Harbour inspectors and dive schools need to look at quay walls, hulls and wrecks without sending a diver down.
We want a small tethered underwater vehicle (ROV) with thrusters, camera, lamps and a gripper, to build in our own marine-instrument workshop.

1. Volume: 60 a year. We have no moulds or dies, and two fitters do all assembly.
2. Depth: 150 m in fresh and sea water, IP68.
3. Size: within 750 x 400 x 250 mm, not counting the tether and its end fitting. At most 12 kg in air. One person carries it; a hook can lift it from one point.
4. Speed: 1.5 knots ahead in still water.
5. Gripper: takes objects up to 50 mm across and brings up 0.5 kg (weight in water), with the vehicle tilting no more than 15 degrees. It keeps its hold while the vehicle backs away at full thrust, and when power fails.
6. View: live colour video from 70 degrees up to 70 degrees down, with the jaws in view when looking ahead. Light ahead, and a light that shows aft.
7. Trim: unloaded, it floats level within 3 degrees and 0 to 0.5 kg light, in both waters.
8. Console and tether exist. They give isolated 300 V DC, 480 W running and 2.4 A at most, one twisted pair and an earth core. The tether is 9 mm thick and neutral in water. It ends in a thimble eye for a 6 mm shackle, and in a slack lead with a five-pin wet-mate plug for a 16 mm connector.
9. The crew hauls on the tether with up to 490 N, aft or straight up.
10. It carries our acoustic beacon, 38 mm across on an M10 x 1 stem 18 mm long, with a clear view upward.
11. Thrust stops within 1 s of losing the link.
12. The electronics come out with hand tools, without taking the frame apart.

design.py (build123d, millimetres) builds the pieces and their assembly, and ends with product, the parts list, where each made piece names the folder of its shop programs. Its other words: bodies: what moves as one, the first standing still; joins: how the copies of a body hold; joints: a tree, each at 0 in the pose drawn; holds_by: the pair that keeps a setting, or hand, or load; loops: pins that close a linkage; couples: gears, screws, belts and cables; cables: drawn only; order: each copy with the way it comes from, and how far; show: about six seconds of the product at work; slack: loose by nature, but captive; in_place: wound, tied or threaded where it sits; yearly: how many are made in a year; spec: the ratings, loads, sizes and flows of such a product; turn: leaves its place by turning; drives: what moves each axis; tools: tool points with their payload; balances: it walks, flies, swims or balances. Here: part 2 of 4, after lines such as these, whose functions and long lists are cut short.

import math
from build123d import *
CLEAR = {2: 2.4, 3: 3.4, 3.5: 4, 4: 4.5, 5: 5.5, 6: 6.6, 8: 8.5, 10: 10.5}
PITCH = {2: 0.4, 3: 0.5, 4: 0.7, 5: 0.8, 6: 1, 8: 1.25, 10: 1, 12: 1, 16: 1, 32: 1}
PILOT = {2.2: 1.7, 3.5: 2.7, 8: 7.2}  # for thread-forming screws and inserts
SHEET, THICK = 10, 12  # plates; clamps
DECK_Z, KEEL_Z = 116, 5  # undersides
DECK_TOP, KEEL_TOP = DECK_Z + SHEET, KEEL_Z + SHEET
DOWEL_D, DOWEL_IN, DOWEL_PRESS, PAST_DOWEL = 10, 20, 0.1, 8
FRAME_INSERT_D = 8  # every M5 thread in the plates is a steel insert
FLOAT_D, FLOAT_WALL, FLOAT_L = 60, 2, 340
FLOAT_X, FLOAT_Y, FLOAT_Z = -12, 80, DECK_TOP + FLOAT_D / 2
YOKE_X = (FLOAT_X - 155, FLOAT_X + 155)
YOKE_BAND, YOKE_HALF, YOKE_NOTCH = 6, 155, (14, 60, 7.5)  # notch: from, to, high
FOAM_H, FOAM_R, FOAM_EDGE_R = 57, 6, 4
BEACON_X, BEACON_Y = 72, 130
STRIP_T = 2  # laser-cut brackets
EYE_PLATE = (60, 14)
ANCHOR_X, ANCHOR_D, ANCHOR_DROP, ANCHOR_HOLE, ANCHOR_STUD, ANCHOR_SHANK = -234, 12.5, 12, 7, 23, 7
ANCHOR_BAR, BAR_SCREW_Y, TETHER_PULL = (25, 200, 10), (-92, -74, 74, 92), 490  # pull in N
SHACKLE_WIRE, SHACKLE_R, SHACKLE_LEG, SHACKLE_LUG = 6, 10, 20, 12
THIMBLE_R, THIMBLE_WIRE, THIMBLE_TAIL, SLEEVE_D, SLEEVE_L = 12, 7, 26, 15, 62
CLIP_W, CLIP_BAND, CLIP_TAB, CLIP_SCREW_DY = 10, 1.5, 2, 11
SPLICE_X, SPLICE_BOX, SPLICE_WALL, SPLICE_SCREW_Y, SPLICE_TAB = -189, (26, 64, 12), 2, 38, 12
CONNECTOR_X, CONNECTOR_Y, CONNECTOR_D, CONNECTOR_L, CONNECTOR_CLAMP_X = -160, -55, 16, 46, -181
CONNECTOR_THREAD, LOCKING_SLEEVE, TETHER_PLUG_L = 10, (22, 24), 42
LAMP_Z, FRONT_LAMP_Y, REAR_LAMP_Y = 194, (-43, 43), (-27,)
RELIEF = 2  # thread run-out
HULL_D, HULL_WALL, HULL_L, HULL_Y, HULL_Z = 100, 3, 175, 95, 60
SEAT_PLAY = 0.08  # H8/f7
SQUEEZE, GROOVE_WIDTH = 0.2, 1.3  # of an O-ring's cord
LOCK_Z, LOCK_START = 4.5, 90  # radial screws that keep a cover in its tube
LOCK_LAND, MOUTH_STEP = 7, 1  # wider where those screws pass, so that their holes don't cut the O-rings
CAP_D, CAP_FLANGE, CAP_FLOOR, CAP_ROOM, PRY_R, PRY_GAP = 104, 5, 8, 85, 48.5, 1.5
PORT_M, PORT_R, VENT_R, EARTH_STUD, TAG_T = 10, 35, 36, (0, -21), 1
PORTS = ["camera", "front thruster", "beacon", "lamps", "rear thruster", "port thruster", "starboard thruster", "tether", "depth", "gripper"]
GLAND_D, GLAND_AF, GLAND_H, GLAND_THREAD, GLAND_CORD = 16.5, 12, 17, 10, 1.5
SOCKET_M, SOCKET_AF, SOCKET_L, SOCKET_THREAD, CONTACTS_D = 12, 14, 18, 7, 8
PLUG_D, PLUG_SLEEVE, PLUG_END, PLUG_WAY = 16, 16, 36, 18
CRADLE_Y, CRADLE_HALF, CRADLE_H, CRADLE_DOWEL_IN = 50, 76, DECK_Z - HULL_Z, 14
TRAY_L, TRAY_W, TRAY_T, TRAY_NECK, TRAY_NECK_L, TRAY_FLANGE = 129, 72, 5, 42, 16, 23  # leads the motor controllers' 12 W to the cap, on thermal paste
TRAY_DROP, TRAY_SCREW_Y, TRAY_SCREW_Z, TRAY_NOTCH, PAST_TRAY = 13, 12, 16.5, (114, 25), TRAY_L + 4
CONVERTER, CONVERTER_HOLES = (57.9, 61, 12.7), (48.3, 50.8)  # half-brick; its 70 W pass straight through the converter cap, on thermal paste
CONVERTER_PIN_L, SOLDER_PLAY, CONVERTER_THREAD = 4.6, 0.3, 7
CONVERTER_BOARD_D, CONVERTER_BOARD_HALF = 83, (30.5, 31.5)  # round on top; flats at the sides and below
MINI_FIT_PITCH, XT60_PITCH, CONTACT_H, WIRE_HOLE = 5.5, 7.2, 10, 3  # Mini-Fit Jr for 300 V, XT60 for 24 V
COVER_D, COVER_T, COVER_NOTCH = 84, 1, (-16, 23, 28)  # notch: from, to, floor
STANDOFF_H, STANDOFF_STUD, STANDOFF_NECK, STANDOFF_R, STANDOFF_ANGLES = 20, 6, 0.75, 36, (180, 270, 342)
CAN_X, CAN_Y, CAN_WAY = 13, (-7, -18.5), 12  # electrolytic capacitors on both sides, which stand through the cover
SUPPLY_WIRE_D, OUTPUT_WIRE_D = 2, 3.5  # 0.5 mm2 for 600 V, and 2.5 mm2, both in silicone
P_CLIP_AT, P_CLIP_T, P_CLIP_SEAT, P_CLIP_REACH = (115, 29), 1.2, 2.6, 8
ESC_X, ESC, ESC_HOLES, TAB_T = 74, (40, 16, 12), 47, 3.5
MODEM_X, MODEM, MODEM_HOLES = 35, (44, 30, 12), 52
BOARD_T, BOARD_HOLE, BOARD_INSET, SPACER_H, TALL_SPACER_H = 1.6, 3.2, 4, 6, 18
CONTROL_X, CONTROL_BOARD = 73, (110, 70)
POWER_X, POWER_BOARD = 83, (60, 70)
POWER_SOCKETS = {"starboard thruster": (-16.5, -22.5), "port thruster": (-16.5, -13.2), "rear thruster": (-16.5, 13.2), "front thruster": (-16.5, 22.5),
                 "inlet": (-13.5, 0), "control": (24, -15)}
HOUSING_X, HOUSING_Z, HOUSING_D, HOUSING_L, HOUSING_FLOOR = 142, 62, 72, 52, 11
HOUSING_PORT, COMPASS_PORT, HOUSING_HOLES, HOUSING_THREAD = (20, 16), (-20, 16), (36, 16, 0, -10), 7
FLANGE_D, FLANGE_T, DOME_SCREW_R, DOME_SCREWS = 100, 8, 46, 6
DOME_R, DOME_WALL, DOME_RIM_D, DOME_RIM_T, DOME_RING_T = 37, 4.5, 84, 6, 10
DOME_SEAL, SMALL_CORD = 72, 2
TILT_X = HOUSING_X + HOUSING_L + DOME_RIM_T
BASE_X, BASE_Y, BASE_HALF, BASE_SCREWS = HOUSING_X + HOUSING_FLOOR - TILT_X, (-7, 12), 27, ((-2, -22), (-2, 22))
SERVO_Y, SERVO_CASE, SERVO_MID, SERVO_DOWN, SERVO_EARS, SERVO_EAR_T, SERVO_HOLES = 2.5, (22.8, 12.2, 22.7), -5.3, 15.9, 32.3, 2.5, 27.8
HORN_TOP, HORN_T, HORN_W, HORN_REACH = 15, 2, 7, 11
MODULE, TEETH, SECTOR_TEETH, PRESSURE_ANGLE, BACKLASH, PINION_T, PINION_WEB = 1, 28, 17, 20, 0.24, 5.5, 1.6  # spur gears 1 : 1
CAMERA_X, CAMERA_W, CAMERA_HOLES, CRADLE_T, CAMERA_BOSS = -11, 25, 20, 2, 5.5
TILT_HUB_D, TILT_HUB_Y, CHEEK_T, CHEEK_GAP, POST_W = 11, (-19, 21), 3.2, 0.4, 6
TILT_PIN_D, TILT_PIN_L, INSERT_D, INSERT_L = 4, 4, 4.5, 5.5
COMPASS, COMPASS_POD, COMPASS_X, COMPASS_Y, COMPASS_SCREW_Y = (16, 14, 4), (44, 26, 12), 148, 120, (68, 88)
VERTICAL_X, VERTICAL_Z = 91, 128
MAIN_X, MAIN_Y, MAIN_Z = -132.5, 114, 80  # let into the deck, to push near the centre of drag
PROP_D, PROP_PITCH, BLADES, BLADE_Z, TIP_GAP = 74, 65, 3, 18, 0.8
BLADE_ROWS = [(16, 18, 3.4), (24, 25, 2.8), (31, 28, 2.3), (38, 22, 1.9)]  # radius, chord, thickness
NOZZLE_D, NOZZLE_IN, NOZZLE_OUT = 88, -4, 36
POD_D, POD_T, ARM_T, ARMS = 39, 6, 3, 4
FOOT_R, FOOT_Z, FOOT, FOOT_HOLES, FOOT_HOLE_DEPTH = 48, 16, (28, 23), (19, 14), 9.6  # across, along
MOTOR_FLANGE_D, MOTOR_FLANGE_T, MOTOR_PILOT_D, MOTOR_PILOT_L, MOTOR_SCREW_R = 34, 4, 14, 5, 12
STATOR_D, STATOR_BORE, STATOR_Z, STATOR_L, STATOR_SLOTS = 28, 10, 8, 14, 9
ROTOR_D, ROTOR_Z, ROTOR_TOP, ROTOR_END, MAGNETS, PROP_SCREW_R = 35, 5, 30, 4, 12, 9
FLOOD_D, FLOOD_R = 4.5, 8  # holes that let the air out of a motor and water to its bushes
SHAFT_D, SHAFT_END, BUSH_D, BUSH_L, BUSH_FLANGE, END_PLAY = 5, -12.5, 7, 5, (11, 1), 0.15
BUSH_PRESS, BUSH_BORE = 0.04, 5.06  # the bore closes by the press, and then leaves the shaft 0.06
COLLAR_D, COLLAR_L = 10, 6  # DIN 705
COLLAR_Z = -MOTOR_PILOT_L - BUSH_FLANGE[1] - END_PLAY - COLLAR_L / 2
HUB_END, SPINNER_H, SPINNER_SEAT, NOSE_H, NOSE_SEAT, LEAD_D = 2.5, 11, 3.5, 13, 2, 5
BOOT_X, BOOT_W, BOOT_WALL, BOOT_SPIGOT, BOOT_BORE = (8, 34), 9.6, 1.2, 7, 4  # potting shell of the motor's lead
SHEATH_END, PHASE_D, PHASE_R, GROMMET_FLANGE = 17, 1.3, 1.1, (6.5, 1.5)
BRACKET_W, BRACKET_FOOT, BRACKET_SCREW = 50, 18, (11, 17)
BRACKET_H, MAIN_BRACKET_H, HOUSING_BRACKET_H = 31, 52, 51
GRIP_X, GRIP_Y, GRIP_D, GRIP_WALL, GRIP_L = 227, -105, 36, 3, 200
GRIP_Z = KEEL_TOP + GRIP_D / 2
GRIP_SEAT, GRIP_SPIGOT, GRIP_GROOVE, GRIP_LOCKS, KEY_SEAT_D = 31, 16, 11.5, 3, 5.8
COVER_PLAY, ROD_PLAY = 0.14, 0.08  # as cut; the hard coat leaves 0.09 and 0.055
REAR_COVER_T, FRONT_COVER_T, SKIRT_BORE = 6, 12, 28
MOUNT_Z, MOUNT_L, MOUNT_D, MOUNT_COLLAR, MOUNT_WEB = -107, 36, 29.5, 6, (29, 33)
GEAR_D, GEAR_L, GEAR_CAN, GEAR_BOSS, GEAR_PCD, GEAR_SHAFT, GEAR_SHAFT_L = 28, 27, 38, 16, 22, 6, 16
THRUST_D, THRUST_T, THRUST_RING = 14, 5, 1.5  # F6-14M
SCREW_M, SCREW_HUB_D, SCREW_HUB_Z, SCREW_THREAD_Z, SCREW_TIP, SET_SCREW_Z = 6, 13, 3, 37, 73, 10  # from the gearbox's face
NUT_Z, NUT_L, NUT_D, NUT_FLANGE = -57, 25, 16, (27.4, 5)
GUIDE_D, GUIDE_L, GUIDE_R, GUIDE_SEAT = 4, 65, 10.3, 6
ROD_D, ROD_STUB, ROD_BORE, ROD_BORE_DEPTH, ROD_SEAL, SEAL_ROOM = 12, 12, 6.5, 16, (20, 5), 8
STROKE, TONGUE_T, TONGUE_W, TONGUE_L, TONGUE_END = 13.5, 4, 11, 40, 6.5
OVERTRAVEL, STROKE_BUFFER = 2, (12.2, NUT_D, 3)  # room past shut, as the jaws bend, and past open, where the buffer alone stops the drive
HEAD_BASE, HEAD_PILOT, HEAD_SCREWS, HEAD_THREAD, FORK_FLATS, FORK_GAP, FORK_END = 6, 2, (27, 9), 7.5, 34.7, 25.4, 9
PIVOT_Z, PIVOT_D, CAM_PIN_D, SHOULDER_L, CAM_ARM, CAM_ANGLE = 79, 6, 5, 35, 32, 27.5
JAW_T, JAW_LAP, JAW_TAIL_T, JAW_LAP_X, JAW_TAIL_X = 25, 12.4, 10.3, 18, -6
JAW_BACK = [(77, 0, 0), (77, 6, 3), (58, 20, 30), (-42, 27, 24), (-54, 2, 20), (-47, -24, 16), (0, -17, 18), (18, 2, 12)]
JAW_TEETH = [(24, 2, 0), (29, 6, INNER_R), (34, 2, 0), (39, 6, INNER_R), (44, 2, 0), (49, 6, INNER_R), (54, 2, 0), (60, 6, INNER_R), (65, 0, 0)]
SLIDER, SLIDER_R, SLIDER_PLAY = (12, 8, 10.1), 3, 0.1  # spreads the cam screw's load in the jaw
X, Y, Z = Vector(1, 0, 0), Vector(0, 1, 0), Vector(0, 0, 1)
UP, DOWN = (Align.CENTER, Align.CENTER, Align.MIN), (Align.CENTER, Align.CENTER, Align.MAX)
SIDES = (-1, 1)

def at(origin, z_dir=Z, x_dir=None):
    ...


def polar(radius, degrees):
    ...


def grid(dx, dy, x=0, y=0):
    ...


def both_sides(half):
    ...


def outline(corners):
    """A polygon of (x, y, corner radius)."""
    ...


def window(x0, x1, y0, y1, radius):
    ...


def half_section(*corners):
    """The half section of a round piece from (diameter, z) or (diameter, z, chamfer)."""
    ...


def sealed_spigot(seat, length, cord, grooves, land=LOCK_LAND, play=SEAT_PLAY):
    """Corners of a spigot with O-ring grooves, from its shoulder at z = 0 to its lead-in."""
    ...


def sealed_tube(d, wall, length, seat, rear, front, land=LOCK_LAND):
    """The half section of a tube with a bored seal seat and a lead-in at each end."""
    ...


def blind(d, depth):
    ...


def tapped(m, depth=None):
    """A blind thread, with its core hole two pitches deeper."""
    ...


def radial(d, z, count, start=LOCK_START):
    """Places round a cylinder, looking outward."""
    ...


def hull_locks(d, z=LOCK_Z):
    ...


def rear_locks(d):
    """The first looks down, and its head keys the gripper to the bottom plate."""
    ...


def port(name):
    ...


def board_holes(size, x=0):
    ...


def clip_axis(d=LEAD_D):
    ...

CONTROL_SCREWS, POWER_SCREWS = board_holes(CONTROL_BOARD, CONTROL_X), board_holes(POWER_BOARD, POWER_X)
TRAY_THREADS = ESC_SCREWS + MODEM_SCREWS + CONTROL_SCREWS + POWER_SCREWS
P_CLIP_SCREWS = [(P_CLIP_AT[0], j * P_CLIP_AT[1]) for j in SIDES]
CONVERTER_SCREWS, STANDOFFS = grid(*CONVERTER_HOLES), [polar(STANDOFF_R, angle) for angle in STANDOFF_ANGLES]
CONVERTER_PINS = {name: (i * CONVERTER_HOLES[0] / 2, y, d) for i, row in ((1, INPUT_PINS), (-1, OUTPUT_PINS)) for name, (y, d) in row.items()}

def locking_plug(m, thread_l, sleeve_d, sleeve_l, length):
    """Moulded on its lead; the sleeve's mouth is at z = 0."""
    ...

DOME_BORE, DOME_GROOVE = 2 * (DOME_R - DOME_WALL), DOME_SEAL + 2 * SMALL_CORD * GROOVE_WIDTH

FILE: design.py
def make_camera_housing():
    flange, groove = HOUSING_L - FLANGE_T, HOUSING_L - SMALL_CORD * (1 - SQUEEZE)
    with BuildPart() as cup:
        revolve(half_section((0, 0), (HOUSING_D, 0, 1), (HOUSING_D, flange), (FLANGE_D, flange, 0.5), (FLANGE_D, HOUSING_L, 0.5),
                             (DOME_BORE, HOUSING_L, 0.5), (DOME_BORE, HOUSING_FLOOR), (0, HOUSING_FLOOR)), Axis.Z)
        revolve(half_section((DOME_SEAL, groove), (DOME_GROOVE, groove), (DOME_GROOVE, HOUSING_L), (DOME_SEAL, HOUSING_L)), Axis.Z, mode=Mode.SUBTRACT)
        with PolarLocations(DOME_SCREW_R, DOME_SCREWS):
            Hole(3 / 2)
        with Locations(HOUSING_PORT, COMPASS_PORT):
            Hole(PORT_M / 2)
        with Locations([(x, y, HOUSING_FLOOR) for x, y in BASE_SCREWS]):
            tapped(3)
        with Locations([at((x, y, 0), -Z) for x, y in grid(*HOUSING_HOLES)]):
            tapped(3, HOUSING_THREAD)
    return cup.part


def make_dome_ring():
    back, recess, mouth = 0.3, DOME_RIM_D + 0.4, 2 * DOME_R + 1  # the ring seats on the dome's rim
    with BuildPart() as ring:
        revolve(half_section((recess, back, 0.5), (FLANGE_D, back, 0.5), (FLANGE_D, DOME_RING_T, 1), (mouth, DOME_RING_T), (mouth, DOME_RIM_T), (recess, DOME_RIM_T)), Axis.Z)
        with PolarLocations(DOME_SCREW_R, DOME_SCREWS):
            Hole(CLEAR[3] / 2)
    return ring.part


def make_dome():
    inner = DOME_R - DOME_WALL
    with BuildPart() as dome:
        with BuildSketch(Plane.XZ):
            with Locations((0, DOME_RIM_T)):
                Circle(DOME_R)
                Circle(inner, mode=Mode.SUBTRACT)
                Rectangle(DOME_R, DOME_R, align=Align.MIN, mode=Mode.INTERSECT)
            add(outline([(inner, 0, 0), (DOME_RIM_D / 2, 0, 0), (DOME_RIM_D / 2, DOME_RIM_T, 0.6), (inner, DOME_RIM_T, 0)]))
        revolve(axis=Axis.Z)
    return dome.part


def port_fitting(neck, height, across=GLAND_AF):
    """An M10 x 1 bolt with an O-ring under its collar."""
    recess, depth = PORT_M + 2 * GLAND_CORD * GROOVE_WIDTH, GLAND_CORD * (1 - SQUEEZE)
    with BuildPart() as fitting:
        revolve(half_section((0, -GLAND_THREAD), (PORT_M, -GLAND_THREAD, 0.6), (PORT_M, depth), (recess, depth), (recess, 0), (GLAND_D, 0),
                             (GLAND_D, 3, 0.5), (neck, 3), (neck, height, 1), (0, height)), Axis.Z)
        with BuildSketch(Plane.XY.offset(3)):
            RegularPolygon(across / 2, 6, major_radius=False)
        extrude(amount=6)
    return fitting.part


def make_penetrator(lead_d):
    """Screwed in first; its gland then seals and grips the lead."""
    with BuildPart() as gland:
        add(port_fitting(11, GLAND_H))
        Hole(lead_d / 2)
    return gland.part


def make_bulkhead_socket():
    """Its tails pass the port with bare contacts, which then snap into their housing."""
    with BuildPart() as socket:
        add(port_fitting(SOCKET_M, SOCKET_L, SOCKET_AF))
        with Locations((0, 0, SOCKET_L)):
            blind(CONTACTS_D, SOCKET_THREAD)
    return socket.part


PLUG_Z = SOCKET_L - SOCKET_THREAD


def make_cable_plug():
    return locking_plug(SOCKET_M, SOCKET_THREAD, PLUG_D, PLUG_SLEEVE, PLUG_END - PLUG_Z)


def make_depth_sensor():
    with BuildPart() as sensor:
        add(port_fitting(9, 12))
        with Locations((0, 0, 12)):
            blind(3, 3)
    return sensor.part


def make_vent_plug():
    return port_fitting(8, 11)


def make_anode():
    with BuildPart() as anode:
        revolve(half_section((0, -6), (5, -6, 0.5), (5, 0), (22, 0), (22, 12, 3), (0, 12)), Axis.Z)
    return anode.part


# ---------------------------------------------------------------- electronics and camera

def bent_angle(leg, flange, t):
    """The section of a sheet with one square bend of inside radius t: outer corner at the origin, leg along +X, flange along Y."""
    way = math.copysign(t, flange)
    return outline([(0, 0, 2 * t), (leg, 0, 0), (leg, way, 0), (t, way, t), (t, flange, 0), (0, flange, 0)])


def tray_plate():
    """The notch at its end passes the motor controllers' leads."""
    return outline(both_sides([(TRAY_NECK_L, -TRAY_W / 2, 3), (TRAY_L, -TRAY_W / 2, 3), (TRAY_L, -TRAY_NOTCH[1], 3), (TRAY_NOTCH[0], -TRAY_NOTCH[1], 3)]))


TRAY_HOLES = [at((0, j * TRAY_SCREW_Y, TRAY_SCREW_Z), -X) for j in SIDES]


def make_tray():
    with BuildPart() as tray:
        extrude(Plane.XZ * bent_angle(TRAY_NECK_L, TRAY_FLANGE, TRAY_T), TRAY_NECK / 2, both=True)
        extrude(tray_plate(), TRAY_T)
        for m, places in ((3, TRAY_THREADS), (4, P_CLIP_SCREWS)):
            with Locations(places):
                Hole(m / 2)
        with Locations(TRAY_HOLES):
            blind(CLEAR[4], TRAY_T)
    return tray.part


def bare_board(size):
    with BuildPart() as board:
        with BuildSketch():
            Rectangle(*size)
        extrude(amount=BOARD_T)
        with Locations(board_holes(size)):
            Hole(BOARD_HOLE / 2)
    return board.part


def make_control_board():
    return bare_board(CONTROL_BOARD)


def make_power_board():
    with BuildPart() as board:
        add(bare_board(POWER_BOARD))
        with Locations(POWER_SOCKETS["inlet"]), GridLocations(XT60_PITCH, 0, 2, 1):  # the 24 V leads are soldered in
            Hole(WIRE_HOLE / 2)
    return board.part


def block(length, width, height, radius=1.5):
    with BuildPart() as body:
        with BuildSketch():
            RectangleRounded(length, width, radius)
        extrude(amount=height)
    return body.part


def make_converter():
    with BuildPart() as brick:
        add(block(*CONVERTER))
        with Locations(CONVERTER_SCREWS):
            Hole(CLEAR[3] / 2)
        for x, y, d in CONVERTER_PINS.values():
            with Locations((x, y, CONVERTER[2])):
                Cylinder(d / 2, CONVERTER_PIN_L, align=UP)
    return brick.part


def make_converter_board():
    """Lies on the converter, and is soldered to its pins once the screws are tight."""
    half, below = CONVERTER_BOARD_HALF
    with BuildPart() as board:
        with BuildSketch():
            Circle(CONVERTER_BOARD_D / 2)
            add(window(-half, half, -below, CONVERTER_BOARD_D, 0), mode=Mode.INTERSECT)
        extrude(amount=BOARD_T)
        with Locations(CONVERTER_SCREWS):
            Hole(BOARD_HOLE / 2)
        for x, y, d in CONVERTER_PINS.values():
            with Locations((x, y)):
                Hole((d + SOLDER_PLAY) / 2)
    return board.part


def make_converter_cover():
    """Keeps fingers and slack leads off the 300 V copper."""
    with BuildPart() as cover:
        with BuildSketch():
            Circle(COVER_D / 2)
            add(window(*COVER_NOTCH, COVER_D, 2), mode=Mode.SUBTRACT)
            with Locations([(i * CAN_X, sum(CAN_Y) / 2) for i in SIDES]):
                SlotCenterToCenter(CAN_Y[0] - CAN_Y[1], CAN_WAY, rotation=90, mode=Mode.SUBTRACT)
        extrude(amount=COVER_T)
        with Locations(STANDOFFS):
            Hole(CLEAR[3] / 2)
    return cover.part


def tabbed_module(size, holes):
    with BuildPart() as module:
        add(block(*size))
        add(block(holes + 7, size[1], TAB_T))
        with GridLocations(holes, 0, 2, 1):
            Hole(CLEAR[3] / 2)
    return module.part


def make_motor_controller():
    return tabbed_module(ESC, ESC_HOLES)


def make_modem():
    return tabbed_module(MODEM, MODEM_HOLES)


SERVO_SCREW_X = [SERVO_MID + i * SERVO_HOLES / 2 for i in SIDES]


def make_camera_bracket():
    """Two cheeks carry the cradle. The servo slides in between two open posts, with its lead on."""
    servo_x, ear = -MODULE * TEETH, SERVO_Y + SERVO_EAR_T
    inner = [y + j * CHEEK_GAP for y, j in zip(TILT_HUB_Y, SIDES)]
    with BuildPart() as bracket:
        with BuildSketch(Plane.YZ.offset(BASE_X)):
            add(window(*BASE_Y, -BASE_HALF, BASE_HALF, 3))
            add(window(*inner, -TILT_HUB_D / 2, TILT_HUB_D / 2, 0))
        extrude(amount=TAB_T)
        for y, j in zip(inner, SIDES):
            with BuildSketch(Plane.XZ.offset(-y)):
                add(window(BASE_X, 0, -TILT_HUB_D / 2, TILT_HUB_D / 2, 0))
                Circle(TILT_HUB_D / 2)
                Circle(TILT_PIN_D / 2 + 0.1, mode=Mode.SUBTRACT)
            extrude(amount=-j * CHEEK_T)
        with Locations([(BASE_X, ear, SERVO_MID + j * (SERVO_CASE[0] + 0.5 + POST_W) / 2) for j in SIDES]):
            Box(servo_x + POST_W / 2 - BASE_X, BASE_Y[1] - ear, POST_W, align=(Align.MIN, Align.MIN, Align.CENTER))
        with Locations([at((servo_x, ear, z), -Y) for z in SERVO_SCREW_X]):
            blind(PILOT[2.2], BASE_Y[1] - ear)
        with Locations([at((BASE_X, y, z), -X) for y, z in BASE_SCREWS]):
            blind(CLEAR[3], TAB_T)
    return bracket.part


def spur_gear(count, first):
    """The root circle with so many involute teeth; the first stands that many pitches from +X."""
    pitch_r = MODULE * TEETH / 2
    root, base, tip = pitch_r - 1.25 * MODULE, pitch_r * math.cos(math.radians(PRESSURE_ANGLE)), pitch_r + MODULE
    involute = lambda r: math.tan(math.acos(base / r)) - math.acos(base / r)
    half = lambda r: math.degrees((math.pi * MODULE - BACKLASH) / (4 * pitch_r) + involute(pitch_r) - involute(r))
    with BuildSketch() as tooth:
        with BuildLine():
            for j in SIDES:
                ThreePointArc([polar(r, j * half(r)) for r in (base, pitch_r, tip)])
            Line(polar(tip, -half(tip)), polar(tip, half(tip)))
            Polyline(polar(base, -half(base)), (0, 0), polar(base, half(base)))
        make_face()
    with BuildSketch() as gear:
        Circle(root)
        with PolarLocations(0, count, 360 * first / TEETH, 360 * count / TEETH):
            add(tooth.sketch)
    return gear.sketch


PINION_Z = HORN_TOP - HORN_T


def make_tilt_pinion():
    """Keyed by the servo's horn, which lies in its back."""
    with BuildPart() as pinion:
        extrude(spur_gear(TEETH, 0.5), PINION_T)
        extrude(horn_outline(0.2), HORN_T, mode=Mode.SUBTRACT)
        with Locations((0, 0, PINION_T)):
            CounterBoreHole(CLEAR[2] / 2, 2.3, PINION_T - HORN_T - PINION_WEB)
    return pinion.part


TILT_HUBS = [at((0, y, 0), Y * j) for y, j in zip(TILT_HUB_Y, SIDES)]


def make_camera_cradle():
    """Its gear is a sector behind the axis, out of the lens's view."""
    half, back, hub = CAMERA_W / 2 + 0.5, CAMERA_X - CAMERA_BOSS, TILT_HUB_D / 2
    with BuildPart() as cradle:
        with BuildSketch(Plane.XZ):
            add(outline([(back, -half, 0), (back + CRADLE_T, -half, 0), (0, 1 - hub, 0), (0, hub - 1, 0), (back + CRADLE_T, half, 0), (back, half, 0)]))
        extrude(amount=half + CRADLE_T, both=True)
        with BuildSketch(Plane.XZ.offset(-TILT_HUB_Y[1])):
            add(spur_gear(SECTOR_TEETH, (TEETH - SECTOR_TEETH + 1) / 2))
            add(window(hub - 0.5, CAMERA_W, -CAMERA_W, CAMERA_W, 0), mode=Mode.SUBTRACT)
        extrude(amount=TILT_HUB_Y[1] - half - CRADLE_T)
        with Locations(TILT_HUBS[1]):
            Cylinder(hub, TILT_HUB_Y[1] - TILT_HUB_Y[0], align=DOWN)
        extrude(window(back + CRADLE_T, CAMERA_W, -half, half, 0), CAMERA_W, both=True, mode=Mode.SUBTRACT)
        with Locations(TILT_HUBS[1]):
            Hole(INSERT_D / 2)
        with Locations([at((CAMERA_X, y, z), X) for y, z in grid(CAMERA_HOLES, CAMERA_HOLES)]):
            Box(2 * half - CAMERA_HOLES, 2 * half - CAMERA_HOLES, CAMERA_BOSS, align=DOWN)
            blind(PILOT[2.2], CAMERA_BOSS)
    return cradle.part


def make_camera():
    with BuildPart() as camera:
        add(block(CAMERA_W, CAMERA_W, BOARD_T))
        add(block(14, 14, 6))
        revolve(half_section((0, 0), (12, 0), (12, 13.5, 0.5), (9, 13.5), (6, 12.5), (0, 12.5)), Axis.Z)  # M12 lens
        with Locations(grid(CAMERA_HOLES, CAMERA_HOLES)):
            Hole(CLEAR[2] / 2)
    return camera.part


SERVO_COLLAR = 10.8


def make_tilt_servo():
    with BuildPart() as case:
        with Locations((SERVO_MID, 0, -SERVO_DOWN)):
            add(block(*SERVO_CASE, 0.6))
        with Locations((SERVO_MID, 0)):
            add(block(SERVO_EARS, SERVO_CASE[1], SERVO_EAR_T, 1))
        Cylinder(5.8, SERVO_COLLAR, align=UP)
        with Locations([(x, 0) for x in SERVO_SCREW_X]):
            Hole(CLEAR[2] / 2)
        with Locations((0, 0, SERVO_COLLAR)):
            blind(4.9, 4)
    return case.part


def horn_outline(play=0):
    with BuildSketch() as horn:
        with Locations(((HORN_W / 2 - HORN_REACH) / 2, 0)):
            SlotOverall(HORN_REACH + HORN_W / 2 + play, HORN_W + play)
    return horn.sketch


def make_tilt_servo_output():
    with BuildPart() as output:
        extrude(Plane.XY.offset(HORN_TOP) * horn_outline(), -HORN_T)
        with Locations((0, 0, HORN_TOP)):
            Cylinder(2.4, HORN_TOP - SERVO_COLLAR + 4, align=DOWN)
            blind(2, 5)
    return output.part


# ---------------------------------------------------------------- thrusters

def foot_places(out=0):
    return [at((FOOT_R + out, y, z), X) for y, z in grid(*FOOT_HOLES, 0, FOOT_Z)]


def make_nozzle():
    """Duct, four arms and the motor's pod; the foot looks along +X."""
    throat, outer = PROP_D / 2 + TIP_GAP, NOZZLE_D / 2
    with BuildPart() as nozzle:
        with BuildSketch(Plane.XZ):
            add(outline([(throat + 2.5, NOZZLE_IN, 1.5), (outer, NOZZLE_IN, 1.8), (outer, 10, 40), (throat + 2, NOZZLE_OUT, 0.8), (throat, NOZZLE_OUT, 0.8), (throat, 4, 14)]))
        revolve(axis=Axis.Z)
        with BuildSketch(Plane.YZ.offset(FOOT_R)):
            with Locations((0, FOOT_Z)):
                RectangleRounded(*FOOT, 4)
        extrude(amount=throat - 2 - FOOT_R)
        Cylinder(throat, NOZZLE_OUT, align=UP, mode=Mode.SUBTRACT)
        Cylinder(POD_D / 2, POD_T, align=DOWN)
        for k in range(ARMS):
            with BuildSketch(Plane.XZ.rotated((0, 0, 360 * k / ARMS))):
                Polygon((POD_D / 2 - 1, -POD_T), (throat + 3.5, NOZZLE_IN + 1), (throat + 3.5, 6), (POD_D / 2 - 1, 0), align=None)
            extrude(amount=ARM_T / 2, both=True)
        Hole(MOTOR_PILOT_D / 2 + 0.15)
        with PolarLocations(MOTOR_SCREW_R, 2):
            Hole(CLEAR[3] / 2)
        with PolarLocations(MOTOR_SCREW_R, 2, 90):  # the motor's lead leaves on either side
            Hole(BOOT_SPIGOT / 2)
        with Locations(foot_places()):
            blind(PILOT[3.5], FOOT_HOLE_DEPTH)
    return nozzle.part


STATOR_TOP = STATOR_Z + STATOR_L


def make_bearing_tube():
    seat = STATOR_BORE - 0.04  # bond line
    with BuildPart() as tube:
        revolve(half_section((BUSH_D, -MOTOR_PILOT_L), (MOTOR_PILOT_D, -MOTOR_PILOT_L, 0.5), (MOTOR_PILOT_D, 0), (MOTOR_FLANGE_D, 0), (MOTOR_FLANGE_D, MOTOR_FLANGE_T, 0.5),
                             (MOTOR_PILOT_D, MOTOR_FLANGE_T), (MOTOR_PILOT_D, STATOR_Z), (seat, STATOR_Z), (seat, STATOR_TOP, 0.4), (BUSH_D, STATOR_TOP)), Axis.Z)
        with PolarLocations(MOTOR_SCREW_R, 2):
            Hole(3 / 2)
        with PolarLocations(MOTOR_SCREW_R, 2, 90):
            Hole(LEAD_D / 2)
    return tube.part


def make_thruster_stator():
    with BuildPart() as stator:
        revolve(half_section((STATOR_BORE, STATOR_Z, 0.5), (STATOR_D, STATOR_Z), (STATOR_D, STATOR_TOP), (STATOR_BORE, STATOR_TOP)), Axis.Z)
        revolve(half_section((15, STATOR_Z - 3, 1), (STATOR_D - 2, STATOR_Z - 3, 1), (STATOR_D - 2, STATOR_TOP + 3, 1), (15, STATOR_TOP + 3, 1)), Axis.Z)  # coils
        with PolarLocations(STATOR_D / 2, STATOR_SLOTS):
            Box(10, 1.2, 2 * ROTOR_TOP, mode=Mode.SUBTRACT)
    return stator.part


def make_thruster_rotor():
    shaft, ring, under = SHAFT_D - 0.04, ROTOR_D - 2.6, ROTOR_TOP - ROTOR_END
    boss = STATOR_TOP + BUSH_FLANGE[1] + END_PLAY
    with BuildPart() as rotor:
        revolve(half_section((0, SHAFT_END), (shaft, SHAFT_END, 0.4), (shaft, boss), (BUSH_FLANGE[0], boss), (BUSH_FLANGE[0], under), (ring, under),
                             (ring, ROTOR_Z), (ROTOR_D, ROTOR_Z), (ROTOR_D, ROTOR_TOP, 0.6), (0, ROTOR_TOP)), Axis.Z)
        with BuildSketch(Plane.XY.offset(STATOR_Z)):  # magnets
            with PolarLocations(STATOR_D / 2 + 1.4, MAGNETS):
                Rectangle(2, 6)
        extrude(amount=STATOR_L)
        with Locations([(i * PROP_SCREW_R, 0, ROTOR_TOP) for i in SIDES]):
            blind(3, ROTOR_END)
        with PolarLocations(FLOOD_R, 2, 90):
            Hole(FLOOD_D / 2)
        with Locations((SHAFT_D / 2, 0, COLLAR_Z)):  # flat for the collar's screw
            Box(1, SHAFT_D, 4, mode=Mode.SUBTRACT)
    return rotor.part


def make_thruster_bush():
    flange, t = BUSH_FLANGE
    with BuildPart() as bush:
        revolve(half_section((BUSH_BORE, t - BUSH_L), (BUSH_D + BUSH_PRESS, t - BUSH_L, 0.3), (BUSH_D + BUSH_PRESS, 0), (flange, 0), (flange, t), (BUSH_BORE, t)), Axis.Z)
    return bush.part


def make_shaft_collar():
    with BuildPart() as collar:
        Cylinder(COLLAR_D / 2, COLLAR_L)
        Hole(SHAFT_D / 2)
        with Locations(radial(COLLAR_D, 0, 1, 0)):
            blind(3, COLLAR_D / 2)
    return collar.part


HUB_TOP = ROTOR_TOP + HUB_END


def propeller(hand):
    """Blades of constant pitch on a hub that fits over the rotor."""
    with BuildPart() as prop:
        Cylinder(POD_D / 2, HUB_TOP, align=UP, rotation=(0, 0, 180 / BLADES))
        for k in range(BLADES):
            for radius, chord, thickness in BLADE_ROWS:
                with BuildSketch(Plane.YZ.rotated((0, 0, 360 * k / BLADES)).offset(radius)):
                    with Locations((0, BLADE_Z)):
                        Ellipse(chord / 2, thickness / 2, rotation=hand * math.degrees(math.atan(PROP_PITCH / (2 * math.pi * radius))))
            loft()
        with Locations((0, 0, ROTOR_Z)):
            Cylinder(PROP_D / 2, HUB_TOP, align=UP, rotation=(0, 0, 180 / BLADES), mode=Mode.INTERSECT)
        Cylinder(ROTOR_D / 2 + 0.15, ROTOR_TOP, align=UP, mode=Mode.SUBTRACT)
        with PolarLocations(PROP_SCREW_R, 2):
            Hole(CLEAR[3] / 2)
        with PolarLocations(FLOOD_R, 2, 90):
            Hole(FLOOD_D / 2)
    return prop.part


def make_right_hand_propeller():
    return propeller(1)


def make_left_hand_propeller():
    return propeller(-1)


def fairing(height, screw_r, seat):
    """A half ellipsoid with two sunk screws."""
    with BuildPart() as cone:
        with BuildSketch(Plane.XZ):
            Ellipse(POD_D / 2, height)
            Rectangle(POD_D, POD_D, align=Align.MIN, mode=Mode.INTERSECT)
        revolve(axis=Axis.Z)
        with Locations([(0, j * screw_r, height) for j in SIDES]):
            CounterBoreHole(CLEAR[3] / 2, 3.2, height - seat)
    return cone.part


def make_tail_cone():
    with BuildPart() as cone:
        add(fairing(SPINNER_H, PROP_SCREW_R, SPINNER_SEAT))
        with PolarLocations(FLOOD_R, 2):
            Hole(FLOOD_D / 2)
    return cone.part


def make_nose_cone():
    with BuildPart() as cone:
        add(fairing(NOSE_H, MOTOR_SCREW_R, NOSE_SEAT))
        Cylinder(MOTOR_PILOT_D / 2, -SHAFT_END - POD_T + 1.2, align=UP, mode=Mode.SUBTRACT)  # room for the collar
        Box(POD_D, BOOT_W + 0.4, BOOT_W + 0.2, align=(Align.MIN, Align.CENTER, Align.MIN), mode=Mode.SUBTRACT)  # and for the lead's boot
        Hole(FLOOD_D / 2)
        with Locations(radial(POD_D, 0, 1, 180)):
            blind(FLOOD_D, POD_D / 2)
    return cone.part


PHASES = [polar(PHASE_R, angle) for angle in (60, 180, 300)]
SHEATH, BOOT_SPIGOT_L = at((SHEATH_END, 0, BOOT_W / 2), -X), POD_T - GROMMET_FLANGE[1] * (1 - SQUEEZE)


def make_lead_grommet():
    """The boot's spigot squeezes its flange against the bearing tube."""
    flange, t = GROMMET_FLANGE
    with BuildPart() as seal:
        Cylinder(LEAD_D / 2, MOTOR_FLANGE_T, align=UP)
        Cylinder(flange / 2, t, align=DOWN)
        with Locations(PHASES):
            Hole(PHASE_D / 2)
    return seal.part


def boot_outline(inset):
    return Plane.XY.offset(inset) * window(BOOT_X[0] + inset, BOOT_X[1] - inset, inset - BOOT_W / 2, BOOT_W / 2 - inset, 2 - inset)


def make_lead_boot():
    """A trough in which the lead's cut sheath and its joints to the stator's wires are potted; the grommet dams its spigot."""
    with BuildPart() as boot:
        extrude(boot_outline(0), BOOT_W)
        extrude(boot_outline(BOOT_WALL), BOOT_W, mode=Mode.SUBTRACT)
        with Locations((MOTOR_SCREW_R, 0)):
            Cylinder(BOOT_SPIGOT / 2 - 0.1, BOOT_SPIGOT_L, align=DOWN)
            Hole(BOOT_BORE / 2)
        with Locations(SHEATH):
            blind(LEAD_D, BOOT_X[1])
    return boot.part


def make_lead_potting():
    with BuildPart() as resin:
        extrude(boot_outline(BOOT_WALL), BOOT_W - BOOT_WALL - 0.5)
        with Locations((MOTOR_SCREW_R, 0, BOOT_WALL)):
            Cylinder(BOOT_BORE / 2, BOOT_SPIGOT_L + BOOT_WALL, align=DOWN)
        with Locations(SHEATH):
            blind(LEAD_D, BOOT_X[1])
    return resin.part


BRACKET_HOLES = grid(*FOOT_HOLES, 0, VERTICAL_Z + FOOT_Z - DECK_TOP)
MAIN_BRACKET_HOLES = grid(*reversed(FOOT_HOLES), 0, DECK_Z - MAIN_Z)
HOUSING_BRACKET_HOLES = [(y, z + HOUSING_Z - KEEL_TOP) for y, z in grid(*HOUSING_HOLES)]
BRACKET_NOTCH = (VERTICAL_X - FOOT_R - EYE_PLATE[0] / 2 - 1, 2 * BRACKET_FOOT, -EYE_PLATE[1] / 2 - 1, EYE_PLATE[1] / 2 + 1, 3)


def angle_bracket(height, holes, screw):
    with BuildPart() as bracket:
        extrude(Plane.XZ * bent_angle(BRACKET_FOOT, height, STRIP_T), BRACKET_W / 2, both=True)
        with Locations([(BRACKET_SCREW[0], j * BRACKET_SCREW[1]) for j in SIDES]):
            Hole(CLEAR[5] / 2)
        with Locations([at((0, y, z), -X) for y, z in holes]):
            blind(CLEAR[screw], STRIP_T)
    return bracket.part


def make_thruster_bracket():
    with BuildPart() as bracket:
        add(angle_bracket(BRACKET_H, BRACKET_HOLES, 3.5))
        extrude(window(*BRACKET_NOTCH), STRIP_T, mode=Mode.SUBTRACT)  # clears the lifting eye's plate
    return bracket.part


def make_main_thruster_bracket():
    return angle_bracket(MAIN_BRACKET_H, MAIN_BRACKET_HOLES, 3.5)


def make_housing_bracket():
    return angle_bracket(HOUSING_BRACKET_H, HOUSING_BRACKET_HOLES, 3)


# ---------------------------------------------------------------- gripper

MOUNT_FRONT = MOUNT_Z + MOUNT_L
ROD_Z = NUT_Z + NUT_L  # the rod's shoulder
CAM_PIN_Z = PIVOT_Z - CAM_ARM
GRIP_SEATS = (GRIP_SPIGOT + 1, MOUNT_COLLAR - MOUNT_FRONT + 0.3)
COUPLING_END, NUT_SOCKET = GEAR_SHAFT_L + 1, NUT_L - ROD_STUB - 1.5
PIN_PRESS, KEY_HOLE = 0.02, 5


def make_gripper_tube():
    with BuildPart() as tube:
        revolve(sealed_tube(GRIP_D, GRIP_WALL, GRIP_L, GRIP_SEAT, *GRIP_SEATS), Axis.Z)
        with Locations(rear_locks(GRIP_D) + radial(GRIP_D, GRIP_L - LOCK_Z, GRIP_LOCKS)):
            blind(CLEAR[3], 2 * GRIP_WALL)
    return tube.part

def make_gripper_rear_cover():
    core, thread_end = PORT_M - PITCH[PORT_M], GLAND_THREAD + 2 - REAR_COVER_T
    with BuildPart() as cover:
        revolve(half_section((PORT_M, -REAR_COVER_T), (GRIP_D, -REAR_COVER_T, 1), (GRIP_D, 0), *sealed_spigot(GRIP_SEAT, GRIP_SPIGOT, SMALL_CORD, [GRIP_GROOVE], play=COVER_PLAY),
                             (core, GRIP_SPIGOT), (core, thread_end), (PORT_M, thread_end)), Axis.Z)
        with Locations(rear_locks(GRIP_SEAT + MOUTH_STEP)):
            tapped(3)
    return cover.part


def make_gripper_front_cover():
    """Guides the rod and holds its seal; the skirt, along +Z, bears on the motor mount."""
    with BuildPart() as cover:
        revolve(half_section((ROD_SEAL[0], -FRONT_COVER_T, 0.5), (GRIP_D, -FRONT_COVER_T, 0.5), (GRIP_D, 0), *sealed_spigot(GRIP_SEAT, -MOUNT_FRONT, SMALL_CORD, [GRIP_GROOVE], play=COVER_PLAY),
                             (SKIRT_BORE, -MOUNT_FRONT), (SKIRT_BORE, GRIP_SPIGOT), (ROD_D, GRIP_SPIGOT), (ROD_D, SEAL_ROOM - FRONT_COVER_T),
                             (ROD_SEAL[0], SEAL_ROOM - FRONT_COVER_T)), Axis.Z)
        with Locations(radial(GRIP_SEAT + MOUTH_STEP, LOCK_Z, GRIP_LOCKS)):
            tapped(3)
        with Locations([at((x, y, -FRONT_COVER_T), -Z) for x, y in grid(*HEAD_SCREWS)]):
            tapped(3, HEAD_THREAD)
        with Locations((0, -GUIDE_R, GRIP_SPIGOT)):
            blind(GUIDE_D + 0.2, GUIDE_SEAT)
    return cover.part


def make_motor_mount():
    """The gearbox seats at z = 0; the web takes the screw's thrust both ways."""
    boss, race, collar = GEAR_BOSS + 0.1, THRUST_D + 0.1, GRIP_SEAT - SEAT_PLAY
    rear, front = MOUNT_WEB
    with BuildPart() as mount:
        revolve(half_section((boss, 0, 0.3), (MOUNT_D, 0, 0.5), (MOUNT_D, MOUNT_L - MOUNT_COLLAR), (collar, MOUNT_L - MOUNT_COLLAR), (collar, MOUNT_L, 0.3),
                             (race, MOUNT_L, 0.3), (race, front), (CLEAR[6], front), (CLEAR[6], rear), (race, rear), (race, rear - 3), (boss, rear - 3)), Axis.Z)
        with PolarLocations(GEAR_PCD / 2, 4, 45):
            Hole(CLEAR[3] / 2)
        with Locations((0, -GUIDE_R, MOUNT_L)):
            blind(GUIDE_D - PIN_PRESS, GUIDE_SEAT + 1)
            blind(GUIDE_D - 0.2, GUIDE_SEAT + 1.6)
        with Locations(radial(MOUNT_D, SET_SCREW_Z, 1, 0)):  # for the key of the coupling's screw
            blind(KEY_HOLE, MOUNT_D / 2)
    return mount.part


def make_gripper_motor():
    end = -GEAR_L - GEAR_CAN
    with BuildPart() as motor:
        revolve(half_section((0, -5), (GEAR_SHAFT + 0.1, -5), (GEAR_SHAFT + 0.1, 2), (GEAR_BOSS, 2), (GEAR_BOSS, 0), (GEAR_D, 0, 0.4), (GEAR_D, -GEAR_L),
                             (GEAR_D - 0.4, -GEAR_L), (GEAR_D - 0.4, end, 0.8), (9, end), (9, end - 2), (0, end - 2)), Axis.Z)
        with PolarLocations(GEAR_PCD / 2, 4, 45):
            blind(3, 5)
        with Locations([(i * 9, 0, end) for i in SIDES]):  # terminals
            Box(0.5, 2.5, 4, align=DOWN)
    return motor.part


def make_gripper_motor_shaft():
    with BuildPart() as shaft:
        revolve(half_section((0, -5), (GEAR_SHAFT - 0.02, -5), (GEAR_SHAFT - 0.02, GEAR_SHAFT_L, 0.4), (0, GEAR_SHAFT_L)), Axis.Z)
        with Locations((GEAR_SHAFT / 2, 0, GEAR_SHAFT_L)):
            Box(1, GEAR_SHAFT, 12, align=DOWN, mode=Mode.SUBTRACT)
    return shaft.part


SCREW_HUB_END = MOUNT_WEB[0] - THRUST_T


def make_lead_screw():
    """Its hub is the coupling to the gear motor. The thread is packed with molybdenum grease before the tube is shut."""
    with BuildPart() as screw:
        revolve(half_section((GEAR_SHAFT, SCREW_HUB_Z), (SCREW_HUB_D, SCREW_HUB_Z, 0.5), (SCREW_HUB_D, SCREW_HUB_END), (SCREW_M, SCREW_HUB_END),
                             (SCREW_M, SCREW_TIP, 0.5), (0, SCREW_TIP), (0, COUPLING_END + 0.6), (GEAR_SHAFT - 0.2, COUPLING_END + 0.6),
                             (GEAR_SHAFT - 0.2, COUPLING_END), (GEAR_SHAFT, COUPLING_END)), Axis.Z)
        with Locations(radial(SCREW_HUB_D, SET_SCREW_Z, 1, 0)):
            blind(3, SCREW_HUB_D / 2)
    return screw.part


def make_thrust_bearing_seat():
    with BuildPart() as ring:
        revolve(half_section((SCREW_M + 0.2, 0), (THRUST_D, 0, 0.3), (THRUST_D, THRUST_RING), (SCREW_M + 0.2, THRUST_RING)), Axis.Z)
    return ring.part


def make_thrust_bearing_race():
    """Shaft washer and ball cage."""
    under, outer = THRUST_T - THRUST_RING, THRUST_D - 0.2
    with BuildPart() as ring:
        revolve(half_section((8, THRUST_RING, 0.6), (12, THRUST_RING, 0.6), (12, under), (outer, under), (outer, THRUST_T), (SCREW_M, THRUST_T, 0.3), (SCREW_M, under), (8, under)), Axis.Z)
    return ring.part


def make_drive_nut():
    flange, t = NUT_FLANGE
    core, thread_end = PORT_M - PITCH[PORT_M], NUT_SOCKET
    with BuildPart() as nut:
        revolve(half_section((SCREW_M, 0), (flange, 0), (flange, t, 0.3), (NUT_D, t), (NUT_D, NUT_L, 0.3), (PORT_M, NUT_L), (PORT_M, thread_end),
                             (core, thread_end), (core, thread_end - RELIEF), (SCREW_M, thread_end - RELIEF)), Axis.Z)
        with Locations((0, -GUIDE_R)):
            Hole(CLEAR[GUIDE_D] / 2)
    return nut.part


ROD_TIP = CAM_PIN_Z + TONGUE_END - ROD_Z


def make_push_rod():
    """Screwed into the nut and turned back until its tongue lies level; fork and guide pin keep both from turning."""
    d, neck = ROD_D - ROD_PLAY, PORT_M - 1.3
    with BuildPart() as rod:
        revolve(half_section((ROD_BORE, -ROD_STUB), (PORT_M, -ROD_STUB, 0.6), (PORT_M, -RELIEF), (neck, -RELIEF), (neck, 0), (d, 0),
                             (d, ROD_TIP - TONGUE_L - 1.5), (TONGUE_W, ROD_TIP - TONGUE_L), (TONGUE_W, ROD_TIP, 2),  # lead-in for the seal
                             (0, ROD_TIP), (0, ROD_BORE_DEPTH - ROD_STUB), (ROD_BORE, ROD_BORE_DEPTH - ROD_STUB)), Axis.Z)
        with Locations([(0, j * (TONGUE_T + ROD_D) / 2, ROD_TIP) for j in SIDES]):  # tongue between the jaws
            Box(2 * ROD_D, ROD_D, TONGUE_L, align=DOWN, mode=Mode.SUBTRACT)
        with Locations(at((0, 0, ROD_TIP - TONGUE_END), Y)):
            Hole(CAM_PIN_D / 2)
    return rod.part


FORK_ROOT, FORK_TIP = FRONT_COVER_T + HEAD_BASE, PIVOT_Z + FORK_END


def cheek_slot():
    """Guides both ends of the cam screw, which the two jaws push to opposite sides."""
    with BuildSketch(Plane.ZX) as slot:
        with Locations((CAM_PIN_Z + STROKE / 2, 0)):
            SlotCenterToCenter(STROKE + 2 * OVERTRAVEL, CAM_PIN_D + 0.15)
    return slot.sketch


def make_gripper_head():
    """The fork that carries the jaws; its pilot keeps the rod seal in."""
    pilot, bore, back = ROD_SEAL[0] - SEAT_PLAY, ROD_D + 0.5, FRONT_COVER_T - HEAD_PILOT
    with BuildPart() as head:
        revolve(half_section((bore, back), (pilot, back, 0.4), (pilot, FRONT_COVER_T), (GRIP_D, FRONT_COVER_T), (GRIP_D, FORK_TIP, 2), (bore, FORK_TIP)), Axis.Z)
        with Locations([(0, y, FORK_ROOT) for y in (-(FORK_FLATS + FORK_GAP) / 2, 0, (FORK_FLATS + FORK_GAP) / 2)]):  # two flats and the slot
            Box(GRIP_D, FORK_GAP, FORK_TIP, align=UP, mode=Mode.SUBTRACT)
        with Locations(at((0, 0, PIVOT_Z), Y)):
            Hole(PIVOT_D / 2)
        extrude(cheek_slot(), GRIP_D, both=True, mode=Mode.SUBTRACT)
        with Locations(grid(*HEAD_SCREWS)):
            Hole(CLEAR[3] / 2)
    return head.part


def cam_travel(stroke):
    """How far a slider runs along its slot when the rod goes so far out."""
    along, aside = polar(CAM_ARM, CAM_ANGLE)
    return along - math.sqrt((CAM_ARM - stroke) ** 2 - aside ** 2)


CAM_SLOT = Location((-CAM_ARM, 0, 0), CAM_ANGLE)


def make_cam_slider():
    with BuildPart() as slider:
        add(block(*SLIDER, SLIDER_R))
        Hole(CAM_PIN_D / 2)
    return slider.part


def make_jaw():
    """The pivot is the origin. A slider on the rod's cam screw runs in the slanted slot of the tail, and closes the jaw as it draws back."""
    first, last = cam_travel(-OVERTRAVEL), cam_travel(STROKE + OVERTRAVEL)
    with BuildPart() as jaw:
        with BuildSketch():
            add(outline(JAW_BACK + JAW_TEETH))
            Circle(PIVOT_D / 2 + 0.05, mode=Mode.SUBTRACT)
            with Locations(CAM_SLOT * Pos((first + last) / 2, 0)):  # its ends are fully round, as the grip's load stays on
                SlotCenterToCenter(last - first + SLIDER[0] - 2 * SLIDER_R, SLIDER[1] + SLIDER_PLAY, mode=Mode.SUBTRACT)
        extrude(amount=JAW_T)
        with Locations((JAW_LAP_X, 0, JAW_LAP), (JAW_TAIL_X, 0, JAW_TAIL_T)):  # laps for the other jaw and for the rod's tongue
            Box(4 * CAM_ARM, 4 * CAM_ARM, JAW_T, align=(Align.MAX, Align.CENTER, Align.MIN), mode=Mode.SUBTRACT)
    return jaw.part


# ---------------------------------------------------------------- standard parts

def hex_socket(across, top, depth):
    with BuildSketch(Plane.XY.offset(top)) as socket:
        RegularPolygon(across / 2, 6, major_radius=False)
    extrude(socket.sketch, -depth, mode=Mode.SUBTRACT)


def make_cap_screw(m, length):
    head, key = {2: (3.8, 1.5), 3: (5.5, 2.5), 4: (7, 3), 5: (8.5, 4)}[m]  # ISO 4762
    with BuildPart() as screw:
        revolve(half_section((0, -length), (m, -length, 0.12 * m), (m, 0), (head, 0), (head, m, 0.1 * m), (0, m)), Axis.Z)
        hex_socket(key, m, 0.55 * m)
    return screw.part


def make_button_screw(m, length):
    head, high, key = 1.9 * m, 0.55 * m, {3: 2, 5: 3}[m]  # ISO 7380
    with BuildPart() as screw:
        revolve(half_section((0, -length), (m, -length, 0.12 * m), (m, 0), (head, 0), (head, 0.2 * high), (0.8 * head, 0.65 * high), (0.45 * head, high), (0, high)), Axis.Z)
        hex_socket(key, high, 0.6 * high)
    return screw.part


def make_frame_insert():
    with BuildPart() as insert:
        revolve(half_section((5, 0), (FRAME_INSERT_D, 0, 0.6), (FRAME_INSERT_D, SHEET), (5, SHEET)), Axis.Z)
    return insert.part


def make_tapping_screw(d, length):
    with BuildPart() as screw:  # ISO 7049
        revolve(half_section((0, -length), (0.2 * d, -length), (d, 0.8 * d - length), (d, 0), (1.9 * d, 0), (1.9 * d, 0.8 * d, 0.3 * d), (0, 0.8 * d)), Axis.Z)
        with Locations([Location((0, 0, 0.8 * d), turn) for turn in (0, 90)]):
            Box(d, 0.2 * d, 0.8 * d, mode=Mode.SUBTRACT)
    return screw.part


def make_set_screw(m, length):
    with BuildPart() as screw:  # ISO 4026
        revolve(half_section((0, -length), (m, -length, 0.12 * m), (m, 0), (0, 0)), Axis.Z)
        hex_socket(m / 2, 0, m / 2)
    return screw.part


def make_shoulder_screw(d, length, m, thread):
    with BuildPart() as screw:  # ISO 7379
        revolve(half_section((0, -length - thread), (m, -length - thread, 0.4), (m, -length), (d - 0.03, -length), (d - 0.03, 0),
                             (d + 4, 0), (d + 4, 0.75 * d, 0.4), (0, 0.75 * d)), Axis.Z)
        hex_socket(d / 2, 0.75 * d, 0.4 * d)
    return screw.part


def make_nut(m, across, high, collar=0):
    with BuildPart() as nut:
        with BuildSketch():
            RegularPolygon(across / 2, 6, major_radius=False)
        extrude(amount=high)
        if collar:
            Cylinder(0.46 * across, collar, align=UP)
        Hole(m / 2)
    return nut.part


def make_washer(bore, d, t):
    with BuildPart() as washer:
        Cylinder(d / 2, t, align=UP)
        Hole(bore / 2)
    return washer.part


def make_cable_clip(d):
    """Screwed on first; the lead is pressed in through its mouth."""
    with BuildPart() as clip:
        with BuildSketch(Plane.YZ):
            add(window(0, CLIP_SCREW_DY + CLIP_W / 2, 0, CLIP_TAB, 0))
            with Locations((0, clip_axis(d))):
                Circle(clip_axis(d))
                Circle(d / 2, mode=Mode.SUBTRACT)
                Polygon((0, 0), (d, d), (-d, d), align=None, mode=Mode.SUBTRACT)
        extrude(amount=CLIP_W / 2, both=True)
        with Locations((0, CLIP_SCREW_DY)):
            Hole(CLEAR[5] / 2)
    return clip.part


def make_p_clip(d):
    """Its two wires run along Y, one above the other."""
    loop, bend, end = (d + P_CLIP_T) / 2, 1 + P_CLIP_T / 2, d / 2 + P_CLIP_REACH + CLIP_W / 2
    axis, leg = d / 2 + P_CLIP_T, P_CLIP_SEAT - P_CLIP_T / 2
    fall = math.degrees(math.asin((axis - leg - bend) / (loop + bend)))
    knee = polar(loop + bend, fall)[0]
    with BuildPart() as clip:
        with BuildLine(Plane.XZ) as band:
            Line((end, P_CLIP_T / 2), (0, P_CLIP_T / 2))
            CenterArc((0, axis), loop, -90, -270 - fall)
            CenterArc((knee, leg + bend), bend, 180 - fall, 90 + fall)
            Line((knee, leg), (end, leg))
        with BuildSketch(Plane((end, 0, P_CLIP_T / 2), Y, -X)):
            Rectangle(CLIP_W, P_CLIP_T)
        sweep(path=band.line)
        with Locations((d / 2 + P_CLIP_REACH, 0)):
            Hole(4.4 / 2)
        fillet(clip.edges().filter_by(Axis.Z).group_by(Axis.X)[-1], 0.4 * CLIP_W)
    return clip.part


def make_standoff():
    with BuildPart() as post:
        revolve(half_section((0, -STANDOFF_STUD), (3, -STANDOFF_STUD, 0.3), (3, -STANDOFF_NECK), (2.35, -STANDOFF_NECK), (2.35, 0), (6.5, 0, 0.45),
                             (6.5, STANDOFF_H, 0.45), (0, STANDOFF_H)), Axis.Z)
        with BuildSketch():
            RegularPolygon(5.5 / 2, 6, major_radius=False, rotation=30)
        extrude(amount=STANDOFF_H, both=True, mode=Mode.INTERSECT)
        with Locations((0, 0, STANDOFF_H)):
            blind(3, STANDOFF_STUD)
    return post.part


def make_ring_tag():
    with BuildPart() as tag:
        add(make_washer(4.3, 8, TAG_T))
        with Locations((-8, 0)):  # crimp barrel
            Box(8.4, 3, 3, align=UP)
    return tag.part


def make_pin(d, length):
    with BuildPart() as pin:  # ISO 2338
        revolve(half_section((0, 0), (d, 0, 0.1 * d), (d, length, 0.1 * d), (0, length)), Axis.Z)
    return pin.part


def make_o_ring(bore, cord):
    with BuildPart() as ring:
        Torus((bore + cord) / 2, cord / 2)
    return ring.part


def make_rod_seal():
    outer, high = ROD_SEAL
    with BuildPart() as seal:  # as fitted; the lips open toward the water
        revolve(half_section((ROD_D + 0.3, 0), (outer - 0.3, 0, 0.4), (outer, high - 1), (outer - 1, high), (outer - 2.5, high), ((outer + ROD_D) / 2, high / 2),
                             (ROD_D + 2.5, high), (ROD_D + 1, high), (ROD_D - ROD_PLAY, high - 1)), Axis.Z)
    return seal.part


def make_cross_dowel():
    """Pressed in with its slot in line with the screw."""
    with BuildPart() as dowel:
        Cylinder(DOWEL_D / 2, SHEET)
        chamfer(dowel.edges().filter_by(GeomType.CIRCLE), 0.5)
        with Locations(at((0, 0, 0), Y)):
            Hole(5 / 2)
        with Locations((0, 0, -SHEET / 2)):
            Box(1.5, DOWEL_D, 3, mode=Mode.SUBTRACT)
    return dowel.part


# ---------------------------------------------------------------- where the units lie

FLIP = Rot(180, 0, 0)
HULL, FAR_END = at((0, HULL_Y, HULL_Z), -Y, X), at((0, HULL_Y - HULL_L, HULL_Z), Y, -X)
HULL_SCREWS = [end * p for end in (HULL, FAR_END) for p in hull_locks(HULL_D)]
CRADLES = [at((0, j * CRADLE_Y + THICK / 2, HULL_Z), -Y, X) for j in SIDES]
EARTH = HULL * Location((*EARTH_STUD, CAP_FLOOR), 180)
TRAY = at((0, HULL_Y - CAP_FLOOR, HULL_Z - TRAY_DROP), Z, -Y)
ON_TRAY, UNDER_TRAY = TRAY * Pos(0, 0, TRAY_T), TRAY * FLIP
CONTROL_POSTS, POWER_POSTS = [ON_TRAY * Pos(p) for p in CONTROL_SCREWS], [UNDER_TRAY * Pos(p) for p in POWER_SCREWS]
P_CLIPS = [ON_TRAY * at((x, y + j * (P_CLIP_REACH + d), 0), Z, Y * -j) for (x, y), j, d in zip(P_CLIP_SCREWS, SIDES, (SUPPLY_WIRE_D, OUTPUT_WIRE_D))]
FAR_FLOOR = FAR_END * Pos(0, 0, CAP_FLOOR)
PORT_AT = {name: HULL * at((*port(name), -CAP_FLANGE), -Z, X) for name in PORTS}
VENT = FAR_END * Pos(VENT_R, 0, -CAP_FLANGE) * FLIP
HOUSING = at((HOUSING_X, 0, HOUSING_Z), X, Y)
DOME, CAMERA_GLAND, COMPASS_GLAND = HOUSING * Pos(0, 0, HOUSING_L), HOUSING * Pos(HOUSING_PORT) * FLIP, HOUSING * Pos(COMPASS_PORT) * FLIP
COMPASS_SEAT = at((COMPASS_X, COMPASS_Y, DECK_Z), -Z, Y)
TILT = Pos(TILT_X, 0, HOUSING_Z)
SERVO = TILT * at((-MODULE * TEETH, SERVO_Y, 0), Y, Z)
CAMERA = TILT * at((CAMERA_X, 0, 0), X, Y)
THRUSTER_NAMES = ["starboard", "port", "rear", "front"]
THRUSTERS = [at((MAIN_X, j * MAIN_Y, MAIN_Z), -X, Y * -j) for j in SIDES] + [at((i * VERTICAL_X, 0, VERTICAL_Z), Z, X * -i) for i in SIDES]
LEAD_SIDES = (1, -1, 1, -1)
NOSES = [t * at((0, 0, -POD_T), -Z, Y * side) for t, side in zip(THRUSTERS, LEAD_SIDES)]
FLOAT_ENDS = [at((FLOAT_X + i * FLOAT_L / 2, j * FLOAT_Y, FLOAT_Z), X * -i, Y) for j in SIDES for i in SIDES]
LAMPS = [at((YOKE_X[1] - THICK / 2, y, LAMP_Z), X, Y) for y in FRONT_LAMP_Y] + [at((YOKE_X[0] + THICK / 2, y, LAMP_Z), -X, -Y) for y in REAR_LAMP_Y]
LAMP_FEET = [lamp * at((0, DECK_TOP + YOKE_NOTCH[2] - LAMP_Z, THICK / 2), -Y) for lamp in LAMPS]
SPLICE = Pos(SPLICE_X, 0, DECK_TOP)
BEACON = Pos(BEACON_X, BEACON_Y, DECK_TOP + FOAM_H)
GRIPPER = at((GRIP_X, GRIP_Y, GRIP_Z), X, Y)
GRIP_REAR, GRIP_FRONT, GEARBOX = GRIPPER * Pos(0, 0, -GRIP_L), GRIPPER * Rot(0, 180, 0), GRIPPER * Pos(0, 0, MOUNT_Z)
THRUST_BEARINGS = [GEARBOX * Pos(0, 0, MOUNT_WEB[0]) * FLIP, GEARBOX * Pos(0, 0, MOUNT_WEB[1])]
JAW_PIVOT = Pos(GRIP_X + PIVOT_Z, GRIP_Y, GRIP_Z)
JAWS = [JAW_PIVOT * side * Pos(0, 0, -JAW_T / 2) for side in (Pos(), FLIP)]
KEY_SCREW, *COVER_SCREWS = [GRIP_REAR * p for p in rear_locks(GRIP_D)] + [GRIP_FRONT * p for p in radial(GRIP_D, LOCK_Z, GRIP_LOCKS)]
PLUGGED = {"Thruster": [name + " thruster" for name in THRUSTER_NAMES], "Accessory": ["beacon", "lamps", "gripper"], "Camera": ["camera"], "Whip": ["tether"]}
SOCKETS = {kind: [PORT_AT[name] for name in names] for kind, names in PLUGGED.items()}
PLUGS = {kind: [socket * Pos(0, 0, PLUG_Z) for socket in sockets] for kind, sockets in SOCKETS.items()}
SMALL_GLANDS = [lamp * FLIP for lamp in LAMPS] + [GRIP_REAR * Pos(0, 0, -REAR_COVER_T) * FLIP]
CONNECTOR = at((CONNECTOR_X, CONNECTOR_Y, KEEL_TOP + CONNECTOR_D / 2), -X)
TETHER_PLUG = CONNECTOR * Pos(0, 0, CONNECTOR_L - CONNECTOR_THREAD)
BAR_Z = DECK_Z - ANCHOR_BAR[2]
TETHER_Z = BAR_Z - ANCHOR_DROP
THIMBLE_X = ANCHOR_X - SHACKLE_LEG - SHACKLE_R - THIMBLE_R + (SHACKLE_WIRE + THIMBLE_WIRE) / 2
